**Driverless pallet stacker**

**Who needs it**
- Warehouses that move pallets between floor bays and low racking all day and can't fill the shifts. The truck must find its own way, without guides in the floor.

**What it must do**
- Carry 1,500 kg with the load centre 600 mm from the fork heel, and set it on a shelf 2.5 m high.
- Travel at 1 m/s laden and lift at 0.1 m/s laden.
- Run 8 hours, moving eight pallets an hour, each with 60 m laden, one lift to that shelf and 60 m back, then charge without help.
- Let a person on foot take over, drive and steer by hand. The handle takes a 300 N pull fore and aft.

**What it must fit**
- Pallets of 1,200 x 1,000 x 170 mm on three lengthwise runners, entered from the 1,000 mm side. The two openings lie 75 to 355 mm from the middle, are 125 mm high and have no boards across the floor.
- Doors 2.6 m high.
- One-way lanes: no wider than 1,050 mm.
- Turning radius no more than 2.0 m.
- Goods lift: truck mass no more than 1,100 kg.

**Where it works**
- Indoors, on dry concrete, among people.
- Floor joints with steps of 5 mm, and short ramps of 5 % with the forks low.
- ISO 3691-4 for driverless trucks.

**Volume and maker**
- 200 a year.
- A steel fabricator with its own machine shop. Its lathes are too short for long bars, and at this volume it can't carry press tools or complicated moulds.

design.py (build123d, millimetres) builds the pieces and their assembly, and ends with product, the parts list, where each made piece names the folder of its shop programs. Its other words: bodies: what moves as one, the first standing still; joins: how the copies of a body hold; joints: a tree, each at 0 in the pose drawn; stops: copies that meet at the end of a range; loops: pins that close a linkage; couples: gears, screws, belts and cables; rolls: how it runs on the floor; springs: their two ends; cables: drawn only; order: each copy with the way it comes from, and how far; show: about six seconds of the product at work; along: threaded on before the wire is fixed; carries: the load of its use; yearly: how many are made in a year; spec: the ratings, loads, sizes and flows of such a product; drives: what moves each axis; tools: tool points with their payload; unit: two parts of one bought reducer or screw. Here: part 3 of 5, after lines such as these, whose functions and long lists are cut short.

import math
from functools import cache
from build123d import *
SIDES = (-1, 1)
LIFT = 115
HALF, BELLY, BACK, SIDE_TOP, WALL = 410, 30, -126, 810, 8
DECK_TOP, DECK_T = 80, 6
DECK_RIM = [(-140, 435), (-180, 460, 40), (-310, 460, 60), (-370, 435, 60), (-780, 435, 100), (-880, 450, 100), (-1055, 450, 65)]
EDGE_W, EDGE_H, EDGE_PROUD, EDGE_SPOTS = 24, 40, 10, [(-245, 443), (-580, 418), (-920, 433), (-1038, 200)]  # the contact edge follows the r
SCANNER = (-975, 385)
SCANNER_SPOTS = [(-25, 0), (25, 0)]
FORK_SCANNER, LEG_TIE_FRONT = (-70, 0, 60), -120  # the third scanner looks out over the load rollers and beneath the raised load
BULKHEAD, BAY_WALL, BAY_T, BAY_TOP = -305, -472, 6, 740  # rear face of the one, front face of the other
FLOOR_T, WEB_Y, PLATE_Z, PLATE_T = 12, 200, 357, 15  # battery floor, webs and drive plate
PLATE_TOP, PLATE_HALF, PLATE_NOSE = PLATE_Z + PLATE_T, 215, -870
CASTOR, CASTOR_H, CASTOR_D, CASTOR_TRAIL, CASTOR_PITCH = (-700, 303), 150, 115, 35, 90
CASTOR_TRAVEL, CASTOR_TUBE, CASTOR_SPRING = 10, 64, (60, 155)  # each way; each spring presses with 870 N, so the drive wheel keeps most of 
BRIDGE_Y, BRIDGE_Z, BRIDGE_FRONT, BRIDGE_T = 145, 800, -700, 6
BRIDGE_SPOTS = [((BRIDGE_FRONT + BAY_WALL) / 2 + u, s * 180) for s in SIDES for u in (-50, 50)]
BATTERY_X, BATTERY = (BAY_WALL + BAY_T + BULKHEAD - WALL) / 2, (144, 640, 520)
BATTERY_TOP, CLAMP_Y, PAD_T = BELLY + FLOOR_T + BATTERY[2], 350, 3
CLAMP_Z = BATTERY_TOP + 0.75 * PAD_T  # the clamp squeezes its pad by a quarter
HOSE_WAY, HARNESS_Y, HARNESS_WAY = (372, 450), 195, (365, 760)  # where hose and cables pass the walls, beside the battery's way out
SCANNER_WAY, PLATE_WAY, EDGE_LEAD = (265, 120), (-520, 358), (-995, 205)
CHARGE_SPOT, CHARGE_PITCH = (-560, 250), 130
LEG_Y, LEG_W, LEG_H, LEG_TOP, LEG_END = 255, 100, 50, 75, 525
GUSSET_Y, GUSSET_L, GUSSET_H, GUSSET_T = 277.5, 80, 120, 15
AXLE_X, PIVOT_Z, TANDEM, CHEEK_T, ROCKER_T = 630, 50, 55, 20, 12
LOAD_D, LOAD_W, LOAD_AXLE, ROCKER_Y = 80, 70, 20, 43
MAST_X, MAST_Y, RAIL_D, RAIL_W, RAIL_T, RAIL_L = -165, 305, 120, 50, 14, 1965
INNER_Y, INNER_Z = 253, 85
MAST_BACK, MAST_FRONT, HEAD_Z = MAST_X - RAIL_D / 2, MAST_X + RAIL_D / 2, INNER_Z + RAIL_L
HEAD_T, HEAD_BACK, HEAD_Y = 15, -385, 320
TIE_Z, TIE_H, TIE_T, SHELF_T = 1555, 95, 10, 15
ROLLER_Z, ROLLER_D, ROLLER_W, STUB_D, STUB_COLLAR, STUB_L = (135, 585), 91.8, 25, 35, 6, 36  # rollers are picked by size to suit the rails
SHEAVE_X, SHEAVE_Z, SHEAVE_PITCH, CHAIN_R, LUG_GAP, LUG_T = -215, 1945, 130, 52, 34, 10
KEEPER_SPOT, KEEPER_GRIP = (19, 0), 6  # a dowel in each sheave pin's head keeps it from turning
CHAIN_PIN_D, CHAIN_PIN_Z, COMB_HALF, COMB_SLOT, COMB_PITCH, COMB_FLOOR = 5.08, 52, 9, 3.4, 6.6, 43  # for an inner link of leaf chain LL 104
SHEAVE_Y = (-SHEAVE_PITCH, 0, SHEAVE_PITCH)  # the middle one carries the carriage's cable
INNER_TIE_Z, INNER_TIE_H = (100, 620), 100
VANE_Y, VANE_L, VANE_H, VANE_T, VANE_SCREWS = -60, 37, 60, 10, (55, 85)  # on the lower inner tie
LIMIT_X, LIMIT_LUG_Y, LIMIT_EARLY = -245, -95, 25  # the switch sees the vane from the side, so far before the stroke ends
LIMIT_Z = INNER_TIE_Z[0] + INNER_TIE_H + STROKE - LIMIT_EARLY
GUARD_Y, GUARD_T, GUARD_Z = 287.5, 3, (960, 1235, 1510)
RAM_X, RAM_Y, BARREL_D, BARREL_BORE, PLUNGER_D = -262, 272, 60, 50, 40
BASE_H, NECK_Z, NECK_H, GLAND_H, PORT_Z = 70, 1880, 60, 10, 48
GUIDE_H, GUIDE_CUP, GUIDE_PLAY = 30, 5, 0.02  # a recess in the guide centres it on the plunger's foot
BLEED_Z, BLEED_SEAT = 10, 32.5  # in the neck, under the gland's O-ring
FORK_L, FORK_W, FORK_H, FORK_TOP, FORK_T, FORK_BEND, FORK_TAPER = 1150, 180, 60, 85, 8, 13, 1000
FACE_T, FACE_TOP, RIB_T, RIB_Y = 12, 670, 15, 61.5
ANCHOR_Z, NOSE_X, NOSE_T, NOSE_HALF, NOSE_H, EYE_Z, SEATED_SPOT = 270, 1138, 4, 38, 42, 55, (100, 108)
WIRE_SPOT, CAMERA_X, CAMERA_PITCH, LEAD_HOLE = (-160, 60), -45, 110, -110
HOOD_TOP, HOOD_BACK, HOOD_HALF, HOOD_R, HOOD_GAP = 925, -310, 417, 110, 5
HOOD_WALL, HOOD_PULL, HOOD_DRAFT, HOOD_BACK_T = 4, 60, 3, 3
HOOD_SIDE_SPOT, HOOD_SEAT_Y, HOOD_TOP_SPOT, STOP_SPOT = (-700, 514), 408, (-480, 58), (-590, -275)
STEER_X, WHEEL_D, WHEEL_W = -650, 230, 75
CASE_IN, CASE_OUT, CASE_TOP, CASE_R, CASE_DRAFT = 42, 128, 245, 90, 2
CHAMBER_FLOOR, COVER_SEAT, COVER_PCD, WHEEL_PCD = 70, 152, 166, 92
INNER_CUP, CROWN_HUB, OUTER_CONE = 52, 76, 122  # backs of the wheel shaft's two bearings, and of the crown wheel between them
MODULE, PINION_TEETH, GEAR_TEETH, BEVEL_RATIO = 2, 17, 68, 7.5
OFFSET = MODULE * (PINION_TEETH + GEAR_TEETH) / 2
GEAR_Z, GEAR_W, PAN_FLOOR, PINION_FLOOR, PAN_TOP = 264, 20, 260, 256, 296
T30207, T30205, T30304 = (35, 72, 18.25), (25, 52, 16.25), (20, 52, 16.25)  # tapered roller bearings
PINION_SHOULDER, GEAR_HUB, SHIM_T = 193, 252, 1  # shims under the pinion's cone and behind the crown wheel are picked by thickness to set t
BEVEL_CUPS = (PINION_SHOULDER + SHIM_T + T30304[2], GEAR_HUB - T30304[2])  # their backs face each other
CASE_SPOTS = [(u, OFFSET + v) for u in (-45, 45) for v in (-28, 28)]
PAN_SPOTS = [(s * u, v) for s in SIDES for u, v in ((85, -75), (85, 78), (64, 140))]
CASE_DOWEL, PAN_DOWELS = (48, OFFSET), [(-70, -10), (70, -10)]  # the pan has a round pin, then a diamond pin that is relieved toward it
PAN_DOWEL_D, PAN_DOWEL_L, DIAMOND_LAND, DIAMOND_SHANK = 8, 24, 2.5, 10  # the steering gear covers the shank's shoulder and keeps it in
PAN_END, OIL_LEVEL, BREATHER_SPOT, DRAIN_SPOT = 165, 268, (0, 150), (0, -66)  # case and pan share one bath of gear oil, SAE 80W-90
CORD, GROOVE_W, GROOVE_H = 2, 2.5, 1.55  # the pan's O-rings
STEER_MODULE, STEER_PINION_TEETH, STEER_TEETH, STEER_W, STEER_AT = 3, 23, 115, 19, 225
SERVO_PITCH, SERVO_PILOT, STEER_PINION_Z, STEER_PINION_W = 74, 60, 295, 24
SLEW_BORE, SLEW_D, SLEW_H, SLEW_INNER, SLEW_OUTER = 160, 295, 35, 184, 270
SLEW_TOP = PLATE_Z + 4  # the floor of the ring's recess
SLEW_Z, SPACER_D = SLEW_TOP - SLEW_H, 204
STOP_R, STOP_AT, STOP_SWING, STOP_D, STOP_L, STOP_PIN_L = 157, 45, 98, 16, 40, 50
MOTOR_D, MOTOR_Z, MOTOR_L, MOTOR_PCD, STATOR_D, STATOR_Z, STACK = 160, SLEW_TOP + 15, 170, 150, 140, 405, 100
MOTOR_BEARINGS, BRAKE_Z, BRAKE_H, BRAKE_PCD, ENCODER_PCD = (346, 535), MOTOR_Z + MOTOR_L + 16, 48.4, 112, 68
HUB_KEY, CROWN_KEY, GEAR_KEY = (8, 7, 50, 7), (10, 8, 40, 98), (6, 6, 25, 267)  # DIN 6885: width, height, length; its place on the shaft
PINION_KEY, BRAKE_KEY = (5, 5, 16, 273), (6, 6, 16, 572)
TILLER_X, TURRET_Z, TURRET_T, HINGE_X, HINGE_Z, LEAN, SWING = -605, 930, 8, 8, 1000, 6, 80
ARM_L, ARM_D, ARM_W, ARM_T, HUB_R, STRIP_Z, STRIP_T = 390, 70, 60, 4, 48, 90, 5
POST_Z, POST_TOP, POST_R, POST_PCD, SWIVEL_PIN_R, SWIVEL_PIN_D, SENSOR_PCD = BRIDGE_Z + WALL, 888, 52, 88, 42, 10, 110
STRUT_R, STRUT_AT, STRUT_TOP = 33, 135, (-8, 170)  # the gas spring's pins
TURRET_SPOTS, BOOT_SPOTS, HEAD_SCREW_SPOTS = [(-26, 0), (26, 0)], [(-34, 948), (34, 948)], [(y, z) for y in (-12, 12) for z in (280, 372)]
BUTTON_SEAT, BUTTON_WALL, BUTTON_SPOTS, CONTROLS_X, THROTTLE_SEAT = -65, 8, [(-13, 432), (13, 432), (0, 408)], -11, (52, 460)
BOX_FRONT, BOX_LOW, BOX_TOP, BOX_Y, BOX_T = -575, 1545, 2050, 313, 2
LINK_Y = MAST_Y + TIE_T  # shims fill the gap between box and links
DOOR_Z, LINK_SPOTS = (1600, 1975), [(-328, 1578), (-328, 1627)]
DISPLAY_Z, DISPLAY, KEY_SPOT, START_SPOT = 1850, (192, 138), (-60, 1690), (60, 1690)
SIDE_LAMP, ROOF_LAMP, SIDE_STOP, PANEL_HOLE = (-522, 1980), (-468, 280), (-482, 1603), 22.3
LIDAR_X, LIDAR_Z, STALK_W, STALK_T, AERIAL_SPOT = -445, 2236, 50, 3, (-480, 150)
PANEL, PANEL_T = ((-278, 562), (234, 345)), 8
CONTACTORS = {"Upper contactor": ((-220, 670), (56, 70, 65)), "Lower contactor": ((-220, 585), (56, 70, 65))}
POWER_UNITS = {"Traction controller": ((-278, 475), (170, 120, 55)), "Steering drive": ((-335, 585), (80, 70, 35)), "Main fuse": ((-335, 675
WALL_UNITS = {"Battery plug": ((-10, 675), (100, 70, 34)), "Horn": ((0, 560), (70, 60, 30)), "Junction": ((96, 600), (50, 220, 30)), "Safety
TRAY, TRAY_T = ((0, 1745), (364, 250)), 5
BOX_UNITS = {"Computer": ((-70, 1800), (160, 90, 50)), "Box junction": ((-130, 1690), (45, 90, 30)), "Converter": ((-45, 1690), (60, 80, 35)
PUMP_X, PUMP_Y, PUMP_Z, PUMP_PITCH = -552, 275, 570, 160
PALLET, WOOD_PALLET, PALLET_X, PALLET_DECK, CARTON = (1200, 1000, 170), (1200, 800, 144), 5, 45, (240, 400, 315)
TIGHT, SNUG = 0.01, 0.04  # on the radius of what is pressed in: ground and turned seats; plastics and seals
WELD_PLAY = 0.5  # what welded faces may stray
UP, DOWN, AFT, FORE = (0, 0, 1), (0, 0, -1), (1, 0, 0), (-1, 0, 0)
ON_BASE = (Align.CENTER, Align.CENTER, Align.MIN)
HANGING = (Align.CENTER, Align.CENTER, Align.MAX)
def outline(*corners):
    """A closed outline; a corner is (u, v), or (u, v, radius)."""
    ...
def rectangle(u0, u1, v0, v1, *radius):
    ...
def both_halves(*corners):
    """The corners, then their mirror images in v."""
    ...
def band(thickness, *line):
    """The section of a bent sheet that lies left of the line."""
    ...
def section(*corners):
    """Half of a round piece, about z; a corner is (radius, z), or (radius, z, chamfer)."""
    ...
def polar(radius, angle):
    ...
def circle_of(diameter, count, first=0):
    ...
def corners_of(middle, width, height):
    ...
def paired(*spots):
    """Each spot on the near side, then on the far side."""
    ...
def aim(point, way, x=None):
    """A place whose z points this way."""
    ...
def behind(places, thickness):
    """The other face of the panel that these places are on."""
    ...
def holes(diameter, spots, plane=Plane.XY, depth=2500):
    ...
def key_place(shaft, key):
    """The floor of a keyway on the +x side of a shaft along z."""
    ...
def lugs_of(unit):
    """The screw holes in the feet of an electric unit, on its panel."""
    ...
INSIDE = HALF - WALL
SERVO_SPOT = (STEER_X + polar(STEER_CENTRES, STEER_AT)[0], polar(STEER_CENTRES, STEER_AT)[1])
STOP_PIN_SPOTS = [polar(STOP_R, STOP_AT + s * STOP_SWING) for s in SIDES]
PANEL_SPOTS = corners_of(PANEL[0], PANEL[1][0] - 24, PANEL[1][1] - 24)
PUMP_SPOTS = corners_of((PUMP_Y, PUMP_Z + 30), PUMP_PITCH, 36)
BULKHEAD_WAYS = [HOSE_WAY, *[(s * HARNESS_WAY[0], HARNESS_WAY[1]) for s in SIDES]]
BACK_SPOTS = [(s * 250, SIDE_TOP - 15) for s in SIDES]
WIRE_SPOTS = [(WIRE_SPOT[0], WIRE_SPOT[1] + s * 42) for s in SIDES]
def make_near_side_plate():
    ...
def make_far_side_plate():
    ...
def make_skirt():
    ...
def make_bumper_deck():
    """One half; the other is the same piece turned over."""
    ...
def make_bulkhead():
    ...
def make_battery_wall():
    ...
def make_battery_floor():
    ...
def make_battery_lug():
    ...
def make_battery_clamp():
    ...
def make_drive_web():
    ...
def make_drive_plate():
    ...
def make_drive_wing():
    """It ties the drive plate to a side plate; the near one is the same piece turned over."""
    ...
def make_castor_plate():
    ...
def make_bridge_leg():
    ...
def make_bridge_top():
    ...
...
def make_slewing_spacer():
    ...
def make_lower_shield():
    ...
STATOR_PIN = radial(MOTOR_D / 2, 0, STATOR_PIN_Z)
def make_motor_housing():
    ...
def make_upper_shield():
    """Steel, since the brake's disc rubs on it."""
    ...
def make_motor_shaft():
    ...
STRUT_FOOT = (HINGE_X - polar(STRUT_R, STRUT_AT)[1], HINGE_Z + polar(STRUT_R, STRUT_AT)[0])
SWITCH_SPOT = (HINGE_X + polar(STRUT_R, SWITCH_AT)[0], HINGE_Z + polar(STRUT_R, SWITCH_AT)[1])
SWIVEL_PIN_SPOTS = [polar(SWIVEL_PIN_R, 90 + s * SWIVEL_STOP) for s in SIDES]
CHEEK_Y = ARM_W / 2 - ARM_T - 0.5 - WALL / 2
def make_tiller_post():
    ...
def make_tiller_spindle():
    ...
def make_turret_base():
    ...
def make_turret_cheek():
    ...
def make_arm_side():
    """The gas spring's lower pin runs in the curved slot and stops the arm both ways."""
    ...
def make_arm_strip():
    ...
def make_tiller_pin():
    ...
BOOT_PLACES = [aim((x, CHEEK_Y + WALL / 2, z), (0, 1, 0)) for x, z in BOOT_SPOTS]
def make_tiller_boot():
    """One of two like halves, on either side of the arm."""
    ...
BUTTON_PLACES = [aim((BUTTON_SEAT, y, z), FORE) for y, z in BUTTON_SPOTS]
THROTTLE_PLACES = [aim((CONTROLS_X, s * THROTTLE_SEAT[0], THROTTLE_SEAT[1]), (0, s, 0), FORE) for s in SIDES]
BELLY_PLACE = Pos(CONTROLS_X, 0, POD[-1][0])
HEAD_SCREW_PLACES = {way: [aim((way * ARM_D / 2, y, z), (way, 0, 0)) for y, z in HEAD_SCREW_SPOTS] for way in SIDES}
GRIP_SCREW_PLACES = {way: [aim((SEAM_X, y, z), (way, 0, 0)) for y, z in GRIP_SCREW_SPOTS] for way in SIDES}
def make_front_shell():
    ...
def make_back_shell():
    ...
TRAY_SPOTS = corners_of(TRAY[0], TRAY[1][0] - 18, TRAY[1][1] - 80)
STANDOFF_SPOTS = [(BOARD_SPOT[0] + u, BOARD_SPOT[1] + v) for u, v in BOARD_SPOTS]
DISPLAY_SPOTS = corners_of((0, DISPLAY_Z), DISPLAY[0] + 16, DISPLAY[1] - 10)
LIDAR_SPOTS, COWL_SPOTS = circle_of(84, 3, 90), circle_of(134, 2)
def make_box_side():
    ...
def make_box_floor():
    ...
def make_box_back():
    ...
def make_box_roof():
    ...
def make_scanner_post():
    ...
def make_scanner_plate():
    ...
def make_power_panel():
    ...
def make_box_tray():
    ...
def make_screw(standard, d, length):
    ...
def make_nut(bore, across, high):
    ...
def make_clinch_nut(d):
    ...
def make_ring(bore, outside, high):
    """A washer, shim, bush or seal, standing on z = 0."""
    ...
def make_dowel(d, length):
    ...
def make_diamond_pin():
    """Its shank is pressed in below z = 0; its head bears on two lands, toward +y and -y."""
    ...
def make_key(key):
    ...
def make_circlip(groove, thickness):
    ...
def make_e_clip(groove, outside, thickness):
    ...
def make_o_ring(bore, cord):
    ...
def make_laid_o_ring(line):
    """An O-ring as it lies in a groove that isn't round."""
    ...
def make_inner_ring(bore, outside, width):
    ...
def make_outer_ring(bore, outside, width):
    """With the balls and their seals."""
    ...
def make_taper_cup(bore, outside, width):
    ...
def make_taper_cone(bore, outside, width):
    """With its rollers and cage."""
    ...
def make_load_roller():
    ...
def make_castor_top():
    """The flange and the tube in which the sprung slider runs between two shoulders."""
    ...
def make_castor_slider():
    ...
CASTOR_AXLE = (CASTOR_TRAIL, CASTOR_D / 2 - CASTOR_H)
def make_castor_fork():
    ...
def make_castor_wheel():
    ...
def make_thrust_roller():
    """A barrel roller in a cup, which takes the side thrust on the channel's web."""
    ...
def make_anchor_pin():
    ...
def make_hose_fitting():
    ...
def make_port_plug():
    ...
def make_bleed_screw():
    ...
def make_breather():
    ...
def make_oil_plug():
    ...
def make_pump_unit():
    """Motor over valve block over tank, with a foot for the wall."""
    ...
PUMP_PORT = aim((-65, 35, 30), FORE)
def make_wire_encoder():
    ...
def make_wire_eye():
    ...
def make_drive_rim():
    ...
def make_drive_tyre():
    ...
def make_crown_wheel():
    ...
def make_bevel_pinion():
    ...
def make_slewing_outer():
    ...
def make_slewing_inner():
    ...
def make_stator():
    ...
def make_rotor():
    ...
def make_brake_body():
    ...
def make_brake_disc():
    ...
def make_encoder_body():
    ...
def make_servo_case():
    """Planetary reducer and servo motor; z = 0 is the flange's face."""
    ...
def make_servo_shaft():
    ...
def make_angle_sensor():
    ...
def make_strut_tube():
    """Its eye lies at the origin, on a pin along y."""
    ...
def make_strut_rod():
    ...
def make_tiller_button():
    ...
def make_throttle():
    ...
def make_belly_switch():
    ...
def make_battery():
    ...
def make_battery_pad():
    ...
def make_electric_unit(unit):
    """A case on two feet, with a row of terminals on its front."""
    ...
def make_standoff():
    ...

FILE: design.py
@cache
def make_grommet(hole, wall):
    r = hole / 2
    with BuildPart() as grommet:
        revolve(section((r - 3, -wall - 3), (r + 1.3, -wall - 3, 1.2), (r + 1.3, -wall), (r, -wall), (r, 0), (r + 3, 0), (r + 3, 3, 1.5), (r - 3, 3)), Axis.Z)
    return grommet.part


def make_display():
    with BuildPart() as display:
        extrude(rectangle(-DISPLAY[0] / 2 - 15, DISPLAY[0] / 2 + 15, -DISPLAY[1] / 2 - 8, DISPLAY[1] / 2 + 8, 6), 6)
        extrude(rectangle(0.5 - DISPLAY[0] / 2, DISPLAY[0] / 2 - 0.5, 0.5 - DISPLAY[1] / 2, DISPLAY[1] / 2 - 0.5, 3), -32)
        extrude(Plane.XY.offset(5) * rectangle(-77, 77, -43, 43), 1, mode=Mode.SUBTRACT)
        holes(4.5, [(y, z - DISPLAY_Z) for y, z in DISPLAY_SPOTS])
    return display.part


def make_navigation_scanner():
    with BuildPart() as scanner:
        revolve(section((0, 0), (50, 0), (50, 14, 2), (35, 14), (35, 72), (33, 72), (33, 98), (35, 98), (35, 106, 4), (0, 106)), Axis.Z)
        holes(5, LIDAR_SPOTS, depth=10)
    return scanner.part


@cache
def make_safety_scanner():
    with BuildPart() as scanner:
        revolve(section((0, 0), (45, 0), (45, 30, 3), (33, 32), (42, 68), (46, 68), (46, 82, 5), (0, 82)), Axis.Z)
        holes(6, SCANNER_SPOTS, depth=12)
    return scanner.part


def make_contact_edge():
    with BuildPart() as edge:
        extrude(band(EDGE_W, *both_halves(*DECK_RIM)), -EDGE_H)
        rim = outline(*both_halves(*DECK_RIM)).outer_wire()
        fillet([e for e in edge.edges() if all(rim.distance_to(((e @ k).X, (e @ k).Y, 0)) < 0.01 for k in (0, 0.5, 1)) and abs((e % 0).Z) < 0.5 and e.center().X < DECK_RIM[0][0] - 1], EDGE_PROUD)
        holes(6, paired(*EDGE_SPOTS), depth=12)
    return edge.part


@cache
def make_photo_switch():
    with BuildPart() as switch:
        revolve(section((0, -45), (9, -45, 1), (9, 0), (12, 0), (12, 5, 1), (0, 5)), Axis.Z)
    return switch.part


@cache
def make_proximity_switch():
    with BuildPart() as switch:
        revolve(section((0, 0), (6, 0, 0.5), (6, 60), (4, 60), (4, 70), (0, 70)), Axis.Z)
    return switch.part


def make_pallet_camera():
    with BuildPart() as camera:
        extrude(rectangle(-15, 15, -CAMERA_PITCH / 2 - 8, CAMERA_PITCH / 2 + 8, 4), 4)
        extrude(rectangle(-25, 25, -45, 45, 6), 60)
        with Locations(*[aim((25, s * 22, 35), AFT) for s in SIDES]):
            Cylinder(12, 4, align=ON_BASE)
        holes(5.5, paired((0, CAMERA_PITCH / 2)))
    return camera.part


def make_charging_plate():
    with BuildPart() as plate:
        extrude(rectangle(-CHARGE_PITCH / 2 - 12, CHARGE_PITCH / 2 + 12, -45, 45, 6), 10)
        with Locations((0, -26, 10), (0, 26, 10)):
            Box(100, 20, 4, align=ON_BASE)
        with Locations((0, 0, 10)):  # pilot contact
            Box(70, 8, 4, align=ON_BASE)
        holes(6.6, circle_of(CHARGE_PITCH, 2))
    return plate.part


# The load

def make_plastic_pallet():
    length, width, high = PALLET
    with BuildPart() as pallet:
        extrude(rectangle(0, length, -width / 2, width / 2, 35), high)
        for s in SIDES:
            extrude(Plane.YZ * rectangle(s * 215 - 140, s * 215 + 140, -30, high - PALLET_DECK, 8), length, mode=Mode.SUBTRACT)
            extrude(Plane.XZ * rectangle(length / 2 + s * 265 - 175, length / 2 + s * 265 + 175, 35, high - PALLET_DECK, 25), width, both=True, mode=Mode.SUBTRACT)
    return pallet.part


def make_wooden_pallet():
    length, width, high = WOOD_PALLET
    board, wide, narrow = 22, 145, 100
    with BuildPart() as pallet:
        for y, across in ((narrow / 2 - width / 2, narrow), (0, wide), (width / 2 - narrow / 2, narrow)):
            extrude(rectangle(0, length, y - across / 2, y + across / 2), board)
            with Locations(*[(x, y, 0) for x in (wide / 2, length / 2, length - wide / 2)]):
                Box(wide, across, high - board, align=ON_BASE)
        with Locations(*[(x, 0, high - board) for x in (wide / 2, length / 2, length - wide / 2)]):
            Box(wide, width, board, align=HANGING)
        for y, across in ((0, wide), *[(s * 164, narrow) for s in SIDES], *[(s * (width - wide) / 2, wide) for s in SIDES]):
            extrude(Plane.XY.offset(high) * rectangle(0, length, y - across / 2, y + across / 2), -board)
    return pallet.part


def make_cartons():
    """Three layers of ten, wrapped as one."""
    with BuildPart() as carton:
        Box(*CARTON, align=ON_BASE)
        chamfer(carton.edges(), 5)
    with BuildPart() as stack:
        with Locations(*[(0, 0, k * CARTON[2]) for k in range(3)]), GridLocations(*CARTON[:2], 5, 2):
            add(carton.part)
        with Locations((0, 0, 6)):
            Box(5 * CARTON[0] - 12, 2 * CARTON[1] - 12, 3 * CARTON[2] - 12, align=ON_BASE)
    return stack.part


# Where things stand

# Screws in the rockers, cylinders, drive unit and tiller go in with threadlocker
SCREWS = {"Rocker set screw": ("ISO4026", 6, 10), "Castor screw": ("ISO4762", 8, 16), "Cylinder screw": ("ISO10642", 12, 70), "Guide screw": ("ISO4762", 12, 45), "Plunger screw": ("ISO4762", 12, 35),
          "Cover screw": ("ISO4762", 6, 16), "Wheel screw": ("ISO4762", 10, 25), "Pan screw": ("ISO4762", 8, 20), "Steering gear screw": ("ISO4762", 8, 35), "Motor screw": ("ISO4762", 10, 75),
          "Lower shield screw": ("ISO4762", 5, 30), "Upper shield screw": ("ISO4762", 5, 25), "Brake screw": ("ISO4762", 6, 60), "Encoder screw": ("ISO4762", 3, 8), "Slewing screw": ("ISO4762", 10, 35),
          "Servo screw": ("ISO4762", 6, 20), "Pinion screw": ("ISO4762", 8, 16), "Panel screw": ("ISO4762", 6, 14), "Power unit screw": ("ISO4762", 5, 10), "Wall unit screw": ("ISO4762", 5, 10),
          "Pump screw": ("ISO4762", 6, 12), "Clamp screw": ("ISO4762", 8, 16), "Bridge screw": ("ISO4762", 6, 14), "Post screw": ("ISO4762", 6, 20), "Sensor screw": ("ISO4762", 4, 10),
          "Turret screw": ("ISO4762", 8, 20), "Boot screw": ("ISO4762", 4, 16), "Head screw": ("ISO7380", 5, 10), "Grip screw": ("TAPPING", 2.9, 13), "Hood back screw": ("ISO4762", 6, 10), "Hood screw": ("ISO7380", 6, 16),
          "Guard screw": ("ISO7380", 5, 10), "Box screw": ("ISO7380", 8, 20), "Tray screw": ("ISO4762", 4, 12), "Box unit screw": ("ISO4762", 4, 8), "Board screw": ("ISO4762", 3, 6),
          "Door screw": ("ISO7380", 4, 8), "Display screw": ("ISO7380", 4, 10), "Lidar screw": ("ISO4762", 5, 12), "Cowl screw": ("TAPPING", 4.2, 16), "Scanner screw": ("ISO4762", 6, 16),
          "Edge screw": ("ISO7380", 6, 16), "Wire encoder screw": ("ISO4762", 5, 10), "Camera screw": ("ISO4762", 5, 12), "Vane screw": ("ISO4762", 5, 25), "Charging screw": ("ISO7380", 6, 16)}


def screws(name, places):
    return [place * make_screw(*SCREWS[name]) for place in places]


def level(spots, z, way=UP, within=Location()):
    """Places on a level face."""
    return [within * aim((x, y, z), way) for x, y in spots]


def facing(spots, x):
    """Places on a face that looks toward the drive end."""
    return [aim((x, y, z), FORE) for y, z in spots]


def flanks(spots, y):
    """Places on the near flank, then on the far one."""
    return [aim((x, s * y, z), (0, s, 0)) for s in SIDES for x, z in spots]


def along(places, *steps):
    return [place * Pos(0, 0, z) for place in places for z in steps]


ACROSS, TURNED = aim((0, 0, 0), (0, 1, 0)), {-1: Location(), 1: Rot(0, 0, 180)}
MAST, CARRIAGE, UNIT, TILLER = Pos(0, 0, LIFT), Pos(0, 0, 2 * LIFT), Pos(STEER_X, 0, 0), Pos(TILLER_X, 0, 0)
AXLE = UNIT * aim((0, 0, AXLE_Z), (0, 1, 0), FORE)
ROTOR, BEVEL = UNIT * Rot(0, 0, 90), UNIT * Pos(0, OFFSET, 0) * Rot(0, 0, 270 + 180 / GEAR_TEETH)
SERVO = Pos(*SERVO_SPOT, STEER_PINION_Z) * Rot(0, 0, STEER_AT + 180 + 180 / STEER_PINION_TEETH + STEER_AT * STEER_TEETH / STEER_PINION_TEETH)
ARM = TILLER * Pos(HINGE_X, 0, HINGE_Z) * Rot(0, -LEAN, 0)
STRUT_LOW, STRUT_HIGH = Vector(TILLER_X + STRUT_FOOT[0], 0, STRUT_FOOT[1]), (ARM * Pos(STRUT_TOP[0], 0, STRUT_TOP[1])).position
STRUT_WAY = (STRUT_HIGH - STRUT_LOW).normalized()
STRUT = Rot(0, math.degrees(math.asin(STRUT_WAY.X)), 0)
TILLER_SWITCH = TILLER * aim((SWITCH_SPOT[0], -CHEEK_Y - WALL / 2, SWITCH_SPOT[1]), (0, 1, 0))
PUMP = Pos(PUMP_X, PUMP_Y, PUMP_Z)
PIVOTS = [Pos(AXLE_X, s * LEG_Y, PIVOT_Z) for s in SIDES]
ROCKERS = [pivot * Pos(0, s * ROCKER_Y, 0) for pivot in PIVOTS for s in SIDES]
LOAD_ROLLERS = [pivot * Pos(x, 0, z) * ACROSS for pivot in PIVOTS for x, z in ROCKER_SPOTS[::2]]
LOAD_BEARINGS = along(LOAD_ROLLERS, -LOAD_W / 2, LOAD_W / 2 - 14)
CASTORS = level(paired(CASTOR), CASTOR_H)
CASTOR_WHEELS = [castor * Pos(CASTOR_AXLE[0], 0, CASTOR_AXLE[1]) * ACROSS for castor in CASTORS]
STUBS = [lifted * place for lifted, y in ((MAST, INNER_Y), (CARRIAGE, CARRIAGE_Y)) for place in flanks([(MAST_X, z) for z in ROLLER_Z], y)]
PIN_SIDE = (1, 1, -1)  # the side that each sheave's pin goes in from
SHEAVES = [MAST * aim((SHEAVE_X, y, SHEAVE_Z), (0, s, 0)) for y, s in zip(SHEAVE_Y, PIN_SIDE)]
ANCHORS = [*level(paired((SHEAVE_X - CHAIN_R, SHEAVE_PITCH)), TIE_Z + TIE_H), *level(paired((SHEAVE_X + CHAIN_R, SHEAVE_PITCH)), ANCHOR_Z, within=CARRIAGE)]
ANCHOR_PINS = [place * Pos(0, COMB_HALF, CHAIN_PIN_Z) * ACROSS for place in ANCHORS]
RAMS = level(paired((RAM_X, RAM_Y)), 0)
NECKS = [Pos(RAM_X, s * RAM_Y, NECK_Z) * TURNED[s] for s in SIDES]
PORTS = [aim((RAM_X, s * RAM_Y + k * (BARREL_D / 2 - 3), LEG_TOP + PORT_Z), (0, k, 0)) for s in SIDES for k in SIDES]
PHOTO_SWITCHES = [CARRIAGE * aim(point, AFT) for point in ((NOSE_X, -LEG_Y, EYE_Z), (NOSE_X, LEG_Y, EYE_Z), (-FACE_T, *SEATED_SPOT))]
STOP_PIN_TOP, LIMIT_LUG = PAN_TOP + STOP_PIN_L, aim((LIMIT_X, LIMIT_LUG_Y, LIMIT_Z), (0, -1, 0))
PROXIMITY = [UNIT * Pos(*polar(STOP_R, STOP_AT), STOP_PIN_TOP + 2), aim((LIMIT_X, VANE_Y - VANE_T / 2 - 2, LIMIT_Z), (0, -1, 0))]
STOPS = [*flanks([SIDE_STOP], BOX_Y), Pos(*STOP_SPOT, HOOD_TOP)]
ROOF_LAMPS, SIDE_LAMPS, AERIAL = level(paired(ROOF_LAMP), BOX_TOP), flanks([SIDE_LAMP], BOX_Y), Pos(*AERIAL_SPOT, BOX_TOP)
DOOR_DEVICES = facing([KEY_SPOT, START_SPOT], BOX_FRONT - BOX_T)
PANEL_X, TRAY_X = BAY_WALL - PANEL_T, BULKHEAD - BOX_T - TRAY_T
UNIT_FACES = ((POWER_UNITS, PANEL_X), (WALL_UNITS, BAY_WALL), (BOX_UNITS, TRAY_X))
UNITS = {name: facing([unit[0]], x)[0] for units, x in UNIT_FACES for name, unit in units.items()}
LIDAR = Pos(LIDAR_X, 0, LIDAR_Z)
CHARGER = aim((CHARGE_SPOT[0], HALF, CHARGE_SPOT[1]), (0, 1, 0))
HOOD_SEATS = [*flanks([HOOD_SIDE_SPOT], HOOD_SEAT_Y), *level(paired(HOOD_TOP_SPOT), HOOD_TOP)]
MOTOR_TIES = circle_of(MOTOR_PCD, 4, 45)
B6204, B6205, B6005, B3305, MAST_ROLLER = (20, 47, 14), (25, 52, 15), (25, 47, 12), (25, 62, 25.4), (STUB_D, ROLLER_D, ROLLER_W)
OUTER_CUP = AXLE * Pos(0, 0, OUTER_CONE + T30205[2]) * Rot(180, 0, 0)
PINION_CUPS = [BEVEL * aim((0, 0, z), way) for z, way in zip(BEVEL_CUPS, (DOWN, UP))]

if __name__ == "__main__":
    assembly = Compound(children=[
        Pos(BULKHEAD, 0, 0) * make_bulkhead(),  # Bulkhead-1
        Pos(0, 0, BELLY) * make_battery_floor(),  # Battery floor-1
        Pos(BAY_WALL, 0, 0) * make_battery_wall(),  # Battery wall-1
        *[Pos(0, s * CLAMP_Y, CLAMP_Z) * make_battery_lug() for s in SIDES],  # Battery lug
        *[Pos(0, s * WEB_Y, 0) * make_drive_web() for s in SIDES],  # Drive web
        Pos(0, 0, PLATE_Z) * make_drive_plate(),  # Drive plate-1
        *[Pos(0, 0, PLATE_TOP - WALL / 2) * Rot(turn, 0, 0) * make_drive_wing() for turn in (180, 0)],  # Drive wing
        *[place * make_castor_plate() for place in CASTORS],  # Castor plate
        *[Pos((BRIDGE_FRONT + BAY_WALL) / 2, 0, 0) * TURNED[-s] * make_bridge_leg() for s in SIDES],  # Bridge leg
        Location() * make_near_side_plate(),  # Near side plate-1
        Location() * make_far_side_plate(),  # Far side plate-1
        Location() * make_skirt(),  # Skirt-1
        *[Pos(0, 0, DECK_TOP - DECK_T / 2) * Rot(turn, 0, 0) * make_bumper_deck() for turn in (180, 0)],  # Bumper deck
        *[Pos(0, 0, SIDE_TOP - WALL / 2) * Rot(turn, 0, 0) * make_side_deck() for turn in (180, 0)],  # Side deck
        *[Pos(HOOD_SIDE_SPOT[0], s * (INSIDE - BAY_T / 2), HOOD_SIDE_SPOT[1]) * make_hood_tab() for s in SIDES],  # Hood tab
        Pos(0, -LEG_Y, LEG_TOP - LEG_H / 2) * make_near_leg(),  # Near leg-1
        Pos(0, LEG_Y, LEG_TOP - LEG_H / 2) * make_far_leg(),  # Far leg-1
        *[pivot * Pos(0, s * (LEG_W + CHEEK_T) / 2, 0) * make_leg_cheek() for pivot in PIVOTS for s in SIDES],  # Leg cheek
        Pos(0, 0, BELLY) * make_leg_tie(),  # Leg tie-1
        Location() * make_scanner_bracket(),  # Scanner bracket-1
        *[Pos(MAST_X, s * (INNER_Y - 22), LEG_TOP) * make_mast_pad() for s in SIDES],  # Mast pad
        *[Pos(MAST_X, s * MAST_Y, LEG_TOP) * TURNED[s] * make_outer_rail() for s in SIDES],  # Outer rail
        *[Pos(MAST_FRONT, s * GUSSET_Y, LEG_TOP) * make_leg_gusset() for s in SIDES],  # Leg gusset
        Pos(0, 0, TIE_Z) * make_mast_tie(),  # Mast tie-1
        Pos(0, 0, TIE_Z + TIE_H) * make_mast_shelf(),  # Mast shelf-1
        Pos(LIMIT_LUG.position) * make_limit_lug(),  # Limit lug-1
        *[Pos(BULKHEAD, s * GUARD_Y, 0) * make_guard_post() for s in SIDES],  # Guard post
        *[Pos(0, s * (LINK_Y + BAY_T / 2), 0) * make_box_link() for s in SIDES],  # Box link
        Pos(BULKHEAD, 0, 0) * make_mast_guard(),  # Mast guard-1
        *screws("Guard screw", facing([(s * GUARD_Y, z) for s in SIDES for z in GUARD_Z], BULKHEAD - GUARD_T)),  # Guard screw

        *[place * make_ring(20.04, 23 + 4 * TIGHT, CHEEK_T) for place in along([pivot * ACROSS for pivot in PIVOTS], -LEG_W / 2 - CHEEK_T, LEG_W / 2)],  # Pivot bush
        *[place * make_rocker() for place in ROCKERS],  # Rocker
        *[pivot * Pos(x, 0, z) * ACROSS * make_load_axle() for pivot in PIVOTS for x, z in ROCKER_SPOTS],  # Load axle
        *screws("Rocker set screw", along([rocker * place for rocker in ROCKERS for place in SET_SCREW_PLACES], -1.01)),  # Rocker set screw
        *[place * make_load_roller() for place in LOAD_ROLLERS],  # Load roller
        *[place * make_outer_ring(*B6204) for place in LOAD_BEARINGS],  # Load bearing outer ring
        *[place * make_inner_ring(*B6204) for place in LOAD_BEARINGS],  # Load bearing inner ring
        *[place * make_ring(20.1, 28, 2) for place in along(LOAD_ROLLERS, -LOAD_W / 2 - 2, LOAD_W / 2)],  # Roller shim
        *[place * make_castor_top() for place in CASTORS],  # Castor top
        *[place * make_ring(32, 46, CASTOR_SPRING[1] - CASTOR_SPRING[0]) for place in along(CASTORS, CASTOR_SPRING[0])],  # Castor spring
        *[place * make_castor_slider() for place in CASTORS],  # Castor slider
        *[place * make_castor_fork() for place in CASTORS],  # Castor fork
        *[place * make_castor_wheel() for place in CASTOR_WHEELS],  # Castor wheel
        *screws("Castor screw", [place for castor in CASTORS for place in level(corners_of((0, 0), CASTOR_PITCH, CASTOR_PITCH), -6, DOWN, castor)]),  # Castor screw

        *[place * make_cylinder_base() for place in along(RAMS, LEG_TOP)],  # Cylinder base
        *[place * make_cylinder_tube() for place in along(RAMS, LEG_TOP + BASE_H)],  # Cylinder tube
        *[place * make_cylinder_neck() for place in NECKS],  # Cylinder neck
        *[place * aim((0, BLEED_SEAT, BLEED_Z), (0, 1, 0)) * make_bleed_screw() for place in NECKS],  # Bleed screw
        *[place * make_cylinder_gland() for place in along(RAMS, NECK_Z)],  # Cylinder gland
        *[place * make_o_ring(46, 2) for place in along(RAMS, NECK_Z + 21.35)],  # Gland O-ring
        *[place * make_ring(PLUNGER_D - 0.8, 46, 7) for place in along(RAMS, NECK_Z + 45)],  # Rod seal
        *[place * make_ring(PLUNGER_D - 0.9, 48 + 2 * SNUG, 5) for place in along(RAMS, NECK_Z + NECK_H + GLAND_H - 5)],  # Wiper
        *screws("Cylinder screw", level(paired((RAM_X, RAM_Y)), LEG_TOP - LEG_H, DOWN)),  # Cylinder screw
        PORTS[0] * make_port_plug(),  # Port plug-1
        *[place * make_hose_fitting() for place in (*PORTS[1:], PUMP * PUMP_PORT)],  # Hose fitting
        *[place * make_plunger() for place in along(RAMS, GUIDE_TOP + LIFT)],  # Plunger

        *[place * make_plunger_guide() for place in along(RAMS, GUIDE_TOP + LIFT)],  # Plunger guide
        *screws("Guide screw", level(paired((RAM_X, RAM_Y)), GUIDE_TOP - GUIDE_H, DOWN, MAST)),  # Guide screw
        *screws("Plunger screw", along(RAMS, HEAD_Z + HEAD_T + LIFT)),  # Plunger screw

        *[MAST * Pos(MAST_X, s * INNER_Y, INNER_Z) * TURNED[s] * make_inner_rail() for s in SIDES],  # Inner rail
        *[MAST * Pos(MAST_BACK, 0, z) * make_inner_tie() for z in INNER_TIE_Z],  # Inner tie
        MAST * Pos(MAST_BACK, VANE_Y, INNER_TIE_Z[0]) * make_limit_vane(),  # Limit vane-1
        *screws("Vane screw", [MAST * aim((MAST_BACK + FLOOR_T, VANE_Y, INNER_TIE_Z[0] + z), AFT) for z in VANE_SCREWS]),  # Vane screw
        MAST * Pos(0, 0, HEAD_Z) * make_head_plate(),  # Head plate-1
        *[MAST * Pos(0, s * (HEAD_Y - TIE_T / 2), HEAD_Z) * make_head_cheek() for s in SIDES],  # Head cheek
        MAST * Pos(-322, 0, HEAD_Z) * make_head_beam(),  # Head beam-1
        *[MAST * Pos(SHEAVE_X, y + s * (LUG_GAP + LUG_T) / 2, SHEAVE_Z) * make_sheave_lug() for y in SHEAVE_Y for s in SIDES],  # Sheave lug
        *[place * make_sheave() for place in SHEAVES],  # Sheave
        *[place * make_outer_ring(*B3305) for place in along(SHEAVES, -B3305[2] / 2)],  # Sheave bearing outer ring
        *[place * make_inner_ring(*B3305) for place in along(SHEAVES, -B3305[2] / 2)],  # Sheave bearing inner ring
        *[place * make_sheave_spacer() for place in along(SHEAVES, (WELD_PLAY - LUG_GAP) / 2, B3305[2] / 2)],  # Sheave spacer
        *[place * make_sheave_pin() for place in along(SHEAVES, LUG_GAP / 2 + LUG_T)],  # Sheave pin
        *[place * Pos(*KEEPER_SPOT, KEEPER_GRIP - 14) * make_dowel(5 + 2 * TIGHT, 14) for place in along(SHEAVES, LUG_GAP / 2 + LUG_T)],  # Sheave dowel
        *[place * make_circlip(23.9, 1.2) for place in along(SHEAVES, -LUG_GAP / 2 - LUG_T - WELD_PLAY - 1.25)],  # Sheave circlip
        *[place * make_roller_stub() for place in STUBS],  # Roller stub
        *[place * make_outer_ring(*MAST_ROLLER) for place in along(STUBS, STUB_COLLAR)],  # Mast roller
        *[place * make_inner_ring(*MAST_ROLLER) for place in along(STUBS, STUB_COLLAR)],  # Mast roller inner ring
        *[place * make_circlip(33, 1.5) for place in along(STUBS, STUB_COLLAR + ROLLER_W + 0.05)],  # Roller circlip
        *[place * make_thrust_roller() for place in along(STUBS, STUB_L)],  # Thrust roller
        *[place * make_chain_anchor() for place in ANCHORS],  # Chain anchor
        *[place * make_anchor_pin() for place in ANCHOR_PINS],  # Anchor pin
        *[place * make_e_clip(4, 9, 0.7) for place in along(ANCHOR_PINS, -2 * COMB_HALF - 0.92)],  # Anchor clip
        *[place * make_nut(16, 24, 8) for place in ANCHORS],  # Anchor lock nut
        *[place * make_nut(16, 24, 14.8) for place in behind(ANCHORS, SHELF_T)],  # Anchor nut

        *[CARRIAGE * Pos(0, s * LEG_Y, FORK_TOP) * make_fork() for s in SIDES],  # Fork
        *[CARRIAGE * Pos(0, s * LEG_Y, UNDER_FORK) * make_fork_nose() for s in SIDES],  # Fork nose
        *[CARRIAGE * Pos(0, s * (LEG_Y + RIB_Y), 0) * make_outer_rib() for s in SIDES],  # Outer rib
        *[CARRIAGE * Pos(0, s * (LEG_Y - RIB_Y), 0) * make_carriage_side() for s in SIDES],  # Carriage side
        CARRIAGE * make_carriage_face(),  # Carriage face-1
        CARRIAGE * Pos(-FACE_T, *SEATED_SPOT) * make_switch_plate(),  # Switch plate-1
        CARRIAGE * Pos(0, 0, ANCHOR_Z) * make_anchor_plate(),  # Anchor plate-1
        *[place * make_photo_switch() for place in PHOTO_SWITCHES],  # Photo switch
        *[place * make_nut(18, 24, 4) for place in behind(PHOTO_SWITCHES, NOSE_T)],  # Photo switch nut
        CARRIAGE * Pos(CAMERA_X, 0, ANCHOR_Z) * make_pallet_camera(),  # Pallet camera-1
        *screws("Camera screw", level(paired((CAMERA_X, CAMERA_PITCH / 2)), ANCHOR_Z + 4, UP, CARRIAGE)),  # Camera screw
        CARRIAGE * aim((*WIRE_SPOT, ANCHOR_Z - SHELF_T), DOWN) * make_wire_eye(),  # Wire eye-1
        Pos(*WIRE_SPOT, BELLY + WALL) * make_wire_encoder(),  # Height encoder-1
        *screws("Wire encoder screw", level(WIRE_SPOTS, BELLY + WALL + 4)),  # Wire encoder screw
        *[place * make_proximity_switch() for place in PROXIMITY],  # Proximity switch
        *[place * make_nut(12, 17, 4) for place in (*along([UNIT * Rot(0, 0, STOP_AT - 90) * Pos(0, STOP_R, PLATE_TOP)], 0, -PLATE_T - 4), *along([LIMIT_LUG], BAY_T / 2, -BAY_T / 2 - 4))],  # Proximity nut

        AXLE * make_gear_case(),  # Gear case-1
        AXLE * Pos(0, 0, CASE_IN + 2) * make_ring(35, 52, 7),  # Shaft seal-1
        AXLE * Pos(0, 0, INNER_CUP) * make_taper_cup(*T30207),  # Inner cup-1
        AXLE * Pos(0, 0, INNER_CUP) * make_taper_cone(*T30207),  # Inner cone-1
        OUTER_CUP * make_taper_cup(*T30205),  # Outer cup-1
        OUTER_CUP * make_taper_cone(*T30205),  # Outer cone-1
        AXLE * make_wheel_shaft(),  # Wheel shaft-1
        AXLE * Pos(0, 0, CROWN_HUB - SHIM_T) * make_ring(35.1, 45, SHIM_T),  # Crown shim-1
        AXLE * key_place(35, CROWN_KEY) * make_key(CROWN_KEY),  # Crown key-1
        AXLE * make_crown_wheel(),  # Crown wheel-1
        AXLE * Pos(0, 0, OUTER_CONE - 2) * make_ring(25.5, 42, 2),  # Crown washer-1
        AXLE * make_case_cover(),  # Case cover-1
        AXLE * Pos(0, 0, CASE_OUT - 3.65) * make_o_ring(147, 2.5),  # Cover O-ring-1
        *screws("Cover screw", level(circle_of(COVER_PCD, 6), CASE_OUT + 8, UP, AXLE)),  # Cover screw
        *[place * make_oil_plug() for place in (AXLE * Pos(*DRAIN_SPOT, CASE_OUT + 8), UNIT * FILLER)],  # Oil plug
        AXLE * key_place(32, HUB_KEY) * make_key(HUB_KEY),  # Hub key-1
        AXLE * make_wheel_hub(),  # Wheel hub-1
        AXLE * Pos(0, 0, -25) * make_ring(21, 37, 3),  # Hub washer-1
        AXLE * Pos(0, 0, -35) * make_nut(20, 30, 10),  # Hub nut-1
        AXLE * make_drive_rim(),  # Drive rim-1
        AXLE * make_drive_tyre(),  # Drive tyre-1
        *screws("Wheel screw", level(circle_of(WHEEL_PCD, 5), -6, DOWN, AXLE)),  # Wheel screw
        BEVEL * make_bevel_pinion(),  # Bevel pinion-1
        BEVEL * Pos(0, 0, PINION_SHOULDER) * make_ring(20.1, 28, SHIM_T),  # Pinion shim-1
        BEVEL * make_bearing_sleeve(),  # Bearing sleeve-1
        *[place * make_taper_cup(*T30304) for place in PINION_CUPS],  # Bevel bearing outer ring
        *[place * make_taper_cone(*T30304) for place in PINION_CUPS],  # Bevel bearing inner ring
        BEVEL * make_bevel_spacer(),  # Bevel spacer-1
        BEVEL * key_place(20, GEAR_KEY) * make_key(GEAR_KEY),  # Gear key-1
        BEVEL * make_drive_gear(),  # Drive gear-1
        BEVEL * Pos(0, 0, GEAR_Z + GEAR_W) * make_nut(16, 24, 8),  # Gear nut-1
        UNIT * make_gear_pan(),  # Gear pan-1
        UNIT * Pos(*CASE_DOWEL, CASE_TOP - 10) * make_dowel(6 + TIGHT, 16),  # Case dowel-1
        UNIT * Pos(0, 0, CASE_TOP + GROOVE_H / 2) * make_laid_o_ring(case_seal_line()),  # Case O-ring-1
        UNIT * Pos(*PAN_DOWELS[0], PAN_TOP - PAN_DOWEL_L / 2) * make_dowel(PAN_DOWEL_D + 2 * TIGHT, PAN_DOWEL_L),  # Pan dowel-1
        UNIT * Pos(*PAN_DOWELS[1], PAN_TOP) * make_diamond_pin(),  # Diamond pin-1
        UNIT * Pos(0, 0, PAN_TOP - GROOVE_H / 2) * make_laid_o_ring(lid_seal_line()),  # Pan O-ring-1
        *screws("Pan screw", level(CASE_SPOTS, PAN_FLOOR - 7, UP, UNIT)),  # Pan screw
        UNIT * Pos(0, 0, PAN_TOP) * make_steering_gear(),  # Steering gear-1
        *screws("Steering gear screw", level(PAN_SPOTS, PAN_TOP + STEER_W, UP, UNIT)),  # Steering gear screw
        UNIT * Pos(*BREATHER_SPOT, PAN_TOP + STEER_W) * make_breather(),  # Breather-1
        UNIT * Pos(*polar(STOP_R, STOP_AT), PAN_TOP) * make_dowel(STOP_D + 2 * TIGHT, STOP_PIN_L),  # Steering pin-1
        *[place * make_dowel(STOP_D + 2 * TIGHT, STOP_L) for place in level(STOP_PIN_SPOTS, PLATE_TOP, DOWN, UNIT)],  # Steering stop
        UNIT * make_slewing_spacer(),  # Slewing spacer-1
        UNIT * Pos(0, 0, SLEW_Z) * make_slewing_inner(),  # Slewing inner ring-1
        UNIT * Pos(0, 0, SLEW_Z) * make_slewing_outer(),  # Slewing outer ring-1
        *screws("Slewing screw", level(circle_of(SLEW_OUTER, 8, 22.5), PLATE_TOP, UP, UNIT)),  # Slewing screw
        UNIT * make_lower_shield(),  # Lower shield-1
        UNIT * Pos(0, 0, MOTOR_BEARINGS[0] - 13) * make_ring(22, 35, 7),  # Motor seal-1
        UNIT * make_motor_housing(),  # Motor housing-1
        UNIT * make_upper_shield(),  # Upper shield-1
        *screws("Lower shield screw", level(MOTOR_TIES, SLEW_TOP - 5, DOWN, UNIT)),  # Lower shield screw
        *screws("Upper shield screw", level(MOTOR_TIES, BRAKE_Z, UP, UNIT)),  # Upper shield screw
        *screws("Motor screw", level(circle_of(SLEW_INNER, 8, 22.5), MOTOR_Z, UP, UNIT)),  # Motor screw
        UNIT * Pos(0, 0, STATOR_Z) * make_stator(),  # Stator-1
        UNIT * STATOR_PIN * Pos(0, 0, -14) * make_dowel(6 + 2 * TIGHT, 14),  # Stator pin-1
        ROTOR * Pos(0, 0, STATOR_Z) * make_rotor(),  # Rotor-1
        ROTOR * make_motor_shaft(),  # Motor shaft-1
        *[place * make_outer_ring(*B6205) for place in along([ROTOR], *MOTOR_BEARINGS)],  # Motor bearing outer ring
        *[place * make_inner_ring(*B6205) for place in along([ROTOR], *MOTOR_BEARINGS)],  # Motor bearing inner ring
        UNIT * Pos(0, 0, MOTOR_BEARINGS[1] + B6205[2]) * make_ring(44, 51.5, 1.5),  # Bearing spring-1
        ROTOR * key_place(14, PINION_KEY) * make_key(PINION_KEY),  # Pinion key-1
        ROTOR * make_motor_pinion(),  # Motor pinion-1
        ROTOR * Pos(0, 0, GEAR_Z - 2.05) * make_circlip(13.4, 1),  # Pinion circlip-1
        ROTOR * key_place(19, BRAKE_KEY) * make_key(BRAKE_KEY),  # Brake key-1
        ROTOR * Pos(0, 0, BRAKE_Z) * make_brake_disc(),  # Brake disc-1
        ROTOR * Pos(0, 0, BRAKE_Z + 20.05) * make_circlip(18, 1.2),  # Brake circlip-1
        UNIT * Pos(0, 0, BRAKE_Z) * make_brake_body(),  # Brake body-1
        *screws("Brake screw", level(circle_of(BRAKE_PCD, 3, 90), BRAKE_Z + BRAKE_H, UP, UNIT)),  # Brake screw
        ROTOR * Pos(0, 0, BRAKE_Z + BRAKE_H + 5) * make_ring(10, 22, 10),  # Encoder hub-1
        UNIT * Pos(0, 0, BRAKE_Z + BRAKE_H) * make_encoder_body(),  # Encoder body-1
        *screws("Encoder screw", level(circle_of(ENCODER_PCD, 2), BRAKE_Z + BRAKE_H + 3, UP, UNIT)),  # Encoder screw
        Pos(*SERVO_SPOT, PLATE_TOP) * make_servo_case(),  # Steering motor-1
        SERVO * make_servo_shaft(),  # Steering motor shaft-1
        *screws("Servo screw", level(corners_of(SERVO_SPOT, SERVO_PITCH, SERVO_PITCH), PLATE_TOP + 10)),  # Servo screw
        SERVO * make_steering_pinion(),  # Steering pinion-1
        SERVO * Pos(0, 0, -3) * make_ring(8.4, 30, 3),  # Pinion washer-1
        *screws("Pinion screw", behind([SERVO], 3)),  # Pinion screw

        Pos(BAY_WALL, 0, 0) * make_power_panel(),  # Power panel-1
        *screws("Panel screw", facing(PANEL_SPOTS, PANEL_X)),  # Panel screw
        UNITS["Traction controller"] * make_electric_unit(POWER_UNITS["Traction controller"]),  # Traction controller-1
        UNITS["Steering drive"] * make_electric_unit(POWER_UNITS["Steering drive"]),  # Steering drive-1
        *[UNITS[name] * make_electric_unit(unit) for name, unit in CONTACTORS.items()],  # Main contactor
        UNITS["Main fuse"] * make_electric_unit(POWER_UNITS["Main fuse"]),  # Main fuse-1
        *screws("Power unit screw", facing([spot for unit in POWER_UNITS.values() for spot in lugs_of(unit)], PANEL_X - 4)),  # Power unit screw
        UNITS["Battery plug"] * make_electric_unit(WALL_UNITS["Battery plug"]),  # Battery plug-1
        UNITS["Horn"] * make_electric_unit(WALL_UNITS["Horn"]),  # Horn-1
        UNITS["Junction"] * make_electric_unit(WALL_UNITS["Junction"]),  # Junction-1
        UNITS["Safety controller"] * make_electric_unit(WALL_UNITS["Safety controller"]),  # Safety controller-1
        *screws("Wall unit screw", facing([spot for unit in WALL_UNITS.values() for spot in lugs_of(unit)], BAY_WALL - 4)),  # Wall unit screw
        PUMP * make_pump_unit(),  # Pump unit-1
        *screws("Pump screw", facing(PUMP_SPOTS, BAY_WALL - 6)),  # Pump screw
        Pos(BATTERY_X, 0, BELLY + FLOOR_T) * make_battery(),  # Battery-1
        Pos(BATTERY_X, 0, CLAMP_Z) * make_battery_clamp(),  # Battery clamp-1
        Pos(BATTERY_X, 0, CLAMP_Z) * make_battery_pad(),  # Battery pad-1
        *screws("Clamp screw", level(paired((BATTERY_X, CLAMP_Y)), CLAMP_Z + BAY_T)),  # Clamp screw
        *[aim((BULKHEAD, y, z), AFT) * make_grommet(30, WALL) for y, z in BULKHEAD_WAYS],  # Bulkhead grommet
        aim((BAY_WALL, *HOSE_WAY), FORE) * make_grommet(30, BAY_T),  # Hose grommet-1
        Pos(*EDGE_LEAD, DECK_TOP) * make_grommet(12, DECK_T),  # Deck grommet-1
        Pos(*PLATE_WAY, PLATE_TOP) * make_grommet(40, WALL),  # Plate grommet-1
        CHARGER * make_charging_plate(),  # Charging plate-1
        *screws("Charging screw", level(circle_of(CHARGE_PITCH, 2), 10, UP, CHARGER)),  # Charging screw
        *[place * make_safety_scanner() for place in (*level(paired(SCANNER), DECK_TOP), Pos(*FORK_SCANNER))],  # Safety scanner
        *screws("Scanner screw", [*level(paired(*[(SCANNER[0] + u, SCANNER[1] + v) for u, v in SCANNER_SPOTS]), DECK_TOP - DECK_T, DOWN), *level(SCANNER_SPOTS, -DECK_T, DOWN, Pos(*FORK_SCANNER))]),  # Scanner screw
        Pos(0, 0, DECK_TOP - DECK_T) * make_contact_edge(),  # Contact edge-1
        *screws("Edge screw", level(paired(*EDGE_SPOTS), DECK_TOP)),  # Edge screw

        Location() * make_hood_back(),  # Hood back-1
        *[place * make_clinch_nut(6) for place in behind(HOOD_SEATS[2:], HOOD_WALL + HOOD_BACK_T)],  # Hood nut
        *screws("Hood back screw", facing(BACK_SPOTS, BULKHEAD - WALL - HOOD_BACK_T)),  # Hood back screw
        Location() * make_hood(),  # Hood-1
        *[place * make_ring(6, 16, 3) for place in flanks([HOOD_SIDE_SPOT], INSIDE)],  # Hood cushion
        *[place * make_ring(6.4, 12, 1.6) for place in HOOD_SEATS],  # Hood washer
        *screws("Hood screw", along(HOOD_SEATS, 1.6)),  # Hood screw

        TILLER * Pos(0, 0, BRIDGE_Z) * make_bridge_top(),  # Bridge top-1
        *screws("Bridge screw", level(BRIDGE_SPOTS, POST_Z)),  # Bridge screw
        TILLER * make_tiller_post(),  # Tiller post-1
        *screws("Post screw", level(circle_of(POST_PCD, 4, 45), BRIDGE_Z, DOWN, TILLER)),  # Post screw
        *[place * make_outer_ring(*B6005) for place in along([TILLER], POST_Z - 6, POST_TOP - B6005[2])],  # Tiller bearing outer ring
        *[place * make_inner_ring(*B6005) for place in along([TILLER], POST_Z - 6, POST_TOP - B6005[2])],  # Tiller bearing inner ring
        TILLER * make_tiller_spindle(),  # Tiller spindle-1
        TILLER * Pos(0, 0, POST_Z - 7.25) * make_circlip(23.9, 1.2),  # Spindle circlip-1
        *[place * make_dowel(SWIVEL_PIN_D, 24) for place in level(SWIVEL_PIN_SPOTS, POST_TOP - 18, UP, TILLER)],  # Swivel stop
        TILLER * Pos(0, SWIVEL_PIN_R, POST_TOP + 2) * make_dowel(SWIVEL_PIN_D, 24),  # Swivel pin-1
        TILLER * Pos(0, 0, BRIDGE_Z) * make_angle_sensor(),  # Angle sensor-1
        TILLER * Pos(0, 0, BRIDGE_Z - 22) * make_ring(25, 36, 14),  # Angle sensor ring-1
        *screws("Sensor screw", level(circle_of(SENSOR_PCD, 2, 90), BRIDGE_Z - 4, DOWN, TILLER)),  # Sensor screw
        TILLER * Pos(0, 0, TURRET_Z) * make_turret_base(),  # Turret base-1
        *[TILLER * Pos(0, s * CHEEK_Y, 0) * make_turret_cheek() for s in SIDES],  # Turret cheek
        *screws("Turret screw", level(TURRET_SPOTS, TURRET_Z + TURRET_T, UP, TILLER)),  # Turret screw
        *[TILLER * place * make_ring(16.07, 18 + 4 * TIGHT, WALL) for place in flanks([(HINGE_X, HINGE_Z)], CHEEK_Y - WALL / 2)],  # Tiller bush
        TILLER_SWITCH * make_dowel(6.5, 18),  # Tiller switch-1
        *[ARM * Pos(0, s * (ARM_W - ARM_T) / 2, 0) * make_arm_side() for s in SIDES],  # Arm side
        *[ARM * Pos(s * (ARM_D - STRIP_T) / 2, 0, 0) * make_arm_strip() for s in SIDES],  # Arm strip
        ARM * ACROSS * Pos(0, 0, ARM_W / 2) * make_tiller_pin(),  # Tiller pin-1
        ARM * ACROSS * Pos(0, 0, -ARM_W / 2 - WELD_PLAY - 1.05) * make_circlip(15.2, 1),  # Tiller circlip-1
        *[Pos(point) * ACROSS * Pos(0, 0, -ARM_W / 2) * make_dowel(8 + 2 * TIGHT, ARM_W) for point in (STRUT_LOW, STRUT_HIGH)],  # Strut pin
        Pos(STRUT_LOW) * STRUT * make_strut_rod(),  # Gas spring rod-1
        Pos(STRUT_HIGH) * STRUT * make_strut_tube(),  # Gas spring tube-1
        *[TILLER * TURNED[-s] * make_tiller_boot() for s in SIDES],  # Tiller boot
        *screws("Boot screw", along([TILLER * TURNED[-s] * place for s in SIDES for place in BOOT_PLACES], 7)),  # Boot screw
        ARM * make_front_shell(),  # Front shell-1
        ARM * make_back_shell(),  # Back shell-1
        *screws("Head screw", along([ARM * place for way in SIDES for place in HEAD_SCREW_PLACES[way]], 4)),  # Head screw
        *screws("Grip screw", along([ARM * place for place in GRIP_SCREW_PLACES[1]], 4)),  # Grip screw
        *[ARM * place * make_tiller_button() for place in BUTTON_PLACES],  # Tiller button
        *[place * make_nut(16, 19, 3) for place in behind([ARM * place for place in BUTTON_PLACES], BUTTON_WALL)],  # Button nut
        *[ARM * place * make_throttle() for place in THROTTLE_PLACES],  # Throttle
        ARM * BELLY_PLACE * make_belly_switch(),  # Belly switch-1
        ARM * BELLY_PLACE * Pos(0, 0, -5) * make_ring(20, 28, 0.4),  # Belly ring-1
        *[ARM * place * Pos(0, 0, -8.9) * make_ring(12, 20, 0.4) for place in THROTTLE_PLACES],  # Throttle ring

        *[Pos(0, s * (BOX_Y - BOX_T / 2), 0) * make_box_side() for s in SIDES],  # Box side
        Location() * make_box_back(),  # Box back-1
        Location() * make_box_floor(),  # Box floor-1
        Location() * make_box_roof(),  # Box roof-1
        Pos(LIDAR_X, 0, BOX_TOP) * make_scanner_post(),  # Scanner post-1
        LIDAR * make_scanner_plate(),  # Scanner plate-1
        *[place * make_ring(8.4, 24, LINK_Y - BOX_Y) for place in flanks(LINK_SPOTS, BOX_Y)],  # Box shim
        *screws("Box screw", flanks(LINK_SPOTS, LINK_Y + BAY_T)),  # Box screw
        *[place * make_nut(8, 13, 6.8) for place in behind(flanks(LINK_SPOTS, BOX_Y), BOX_T)],  # Box nut
        Pos(BULKHEAD - BOX_T, 0, 0) * make_box_tray(),  # Box tray-1
        *screws("Tray screw", facing(TRAY_SPOTS, TRAY_X)),  # Tray screw
        *[place * make_nut(4, 7, 3.2) for place in behind(facing(TRAY_SPOTS, TRAY_X), TRAY_T + BOX_T)],  # Tray nut
        UNITS["Computer"] * make_electric_unit(BOX_UNITS["Computer"]),  # Computer-1
        UNITS["Box junction"] * make_electric_unit(BOX_UNITS["Box junction"]),  # Box junction-1
        UNITS["Converter"] * make_electric_unit(BOX_UNITS["Converter"]),  # Converter-1
        UNITS["Network switch"] * make_electric_unit(BOX_UNITS["Network switch"]),  # Network switch-1
        UNITS["Radio"] * make_electric_unit(BOX_UNITS["Radio"]),  # Radio-1
        *screws("Box unit screw", facing([spot for unit in BOX_UNITS.values() for spot in lugs_of(unit)], TRAY_X - 4)),  # Box unit screw
        *[place * make_standoff() for place in facing(STANDOFF_SPOTS, TRAY_X)],  # Standoff
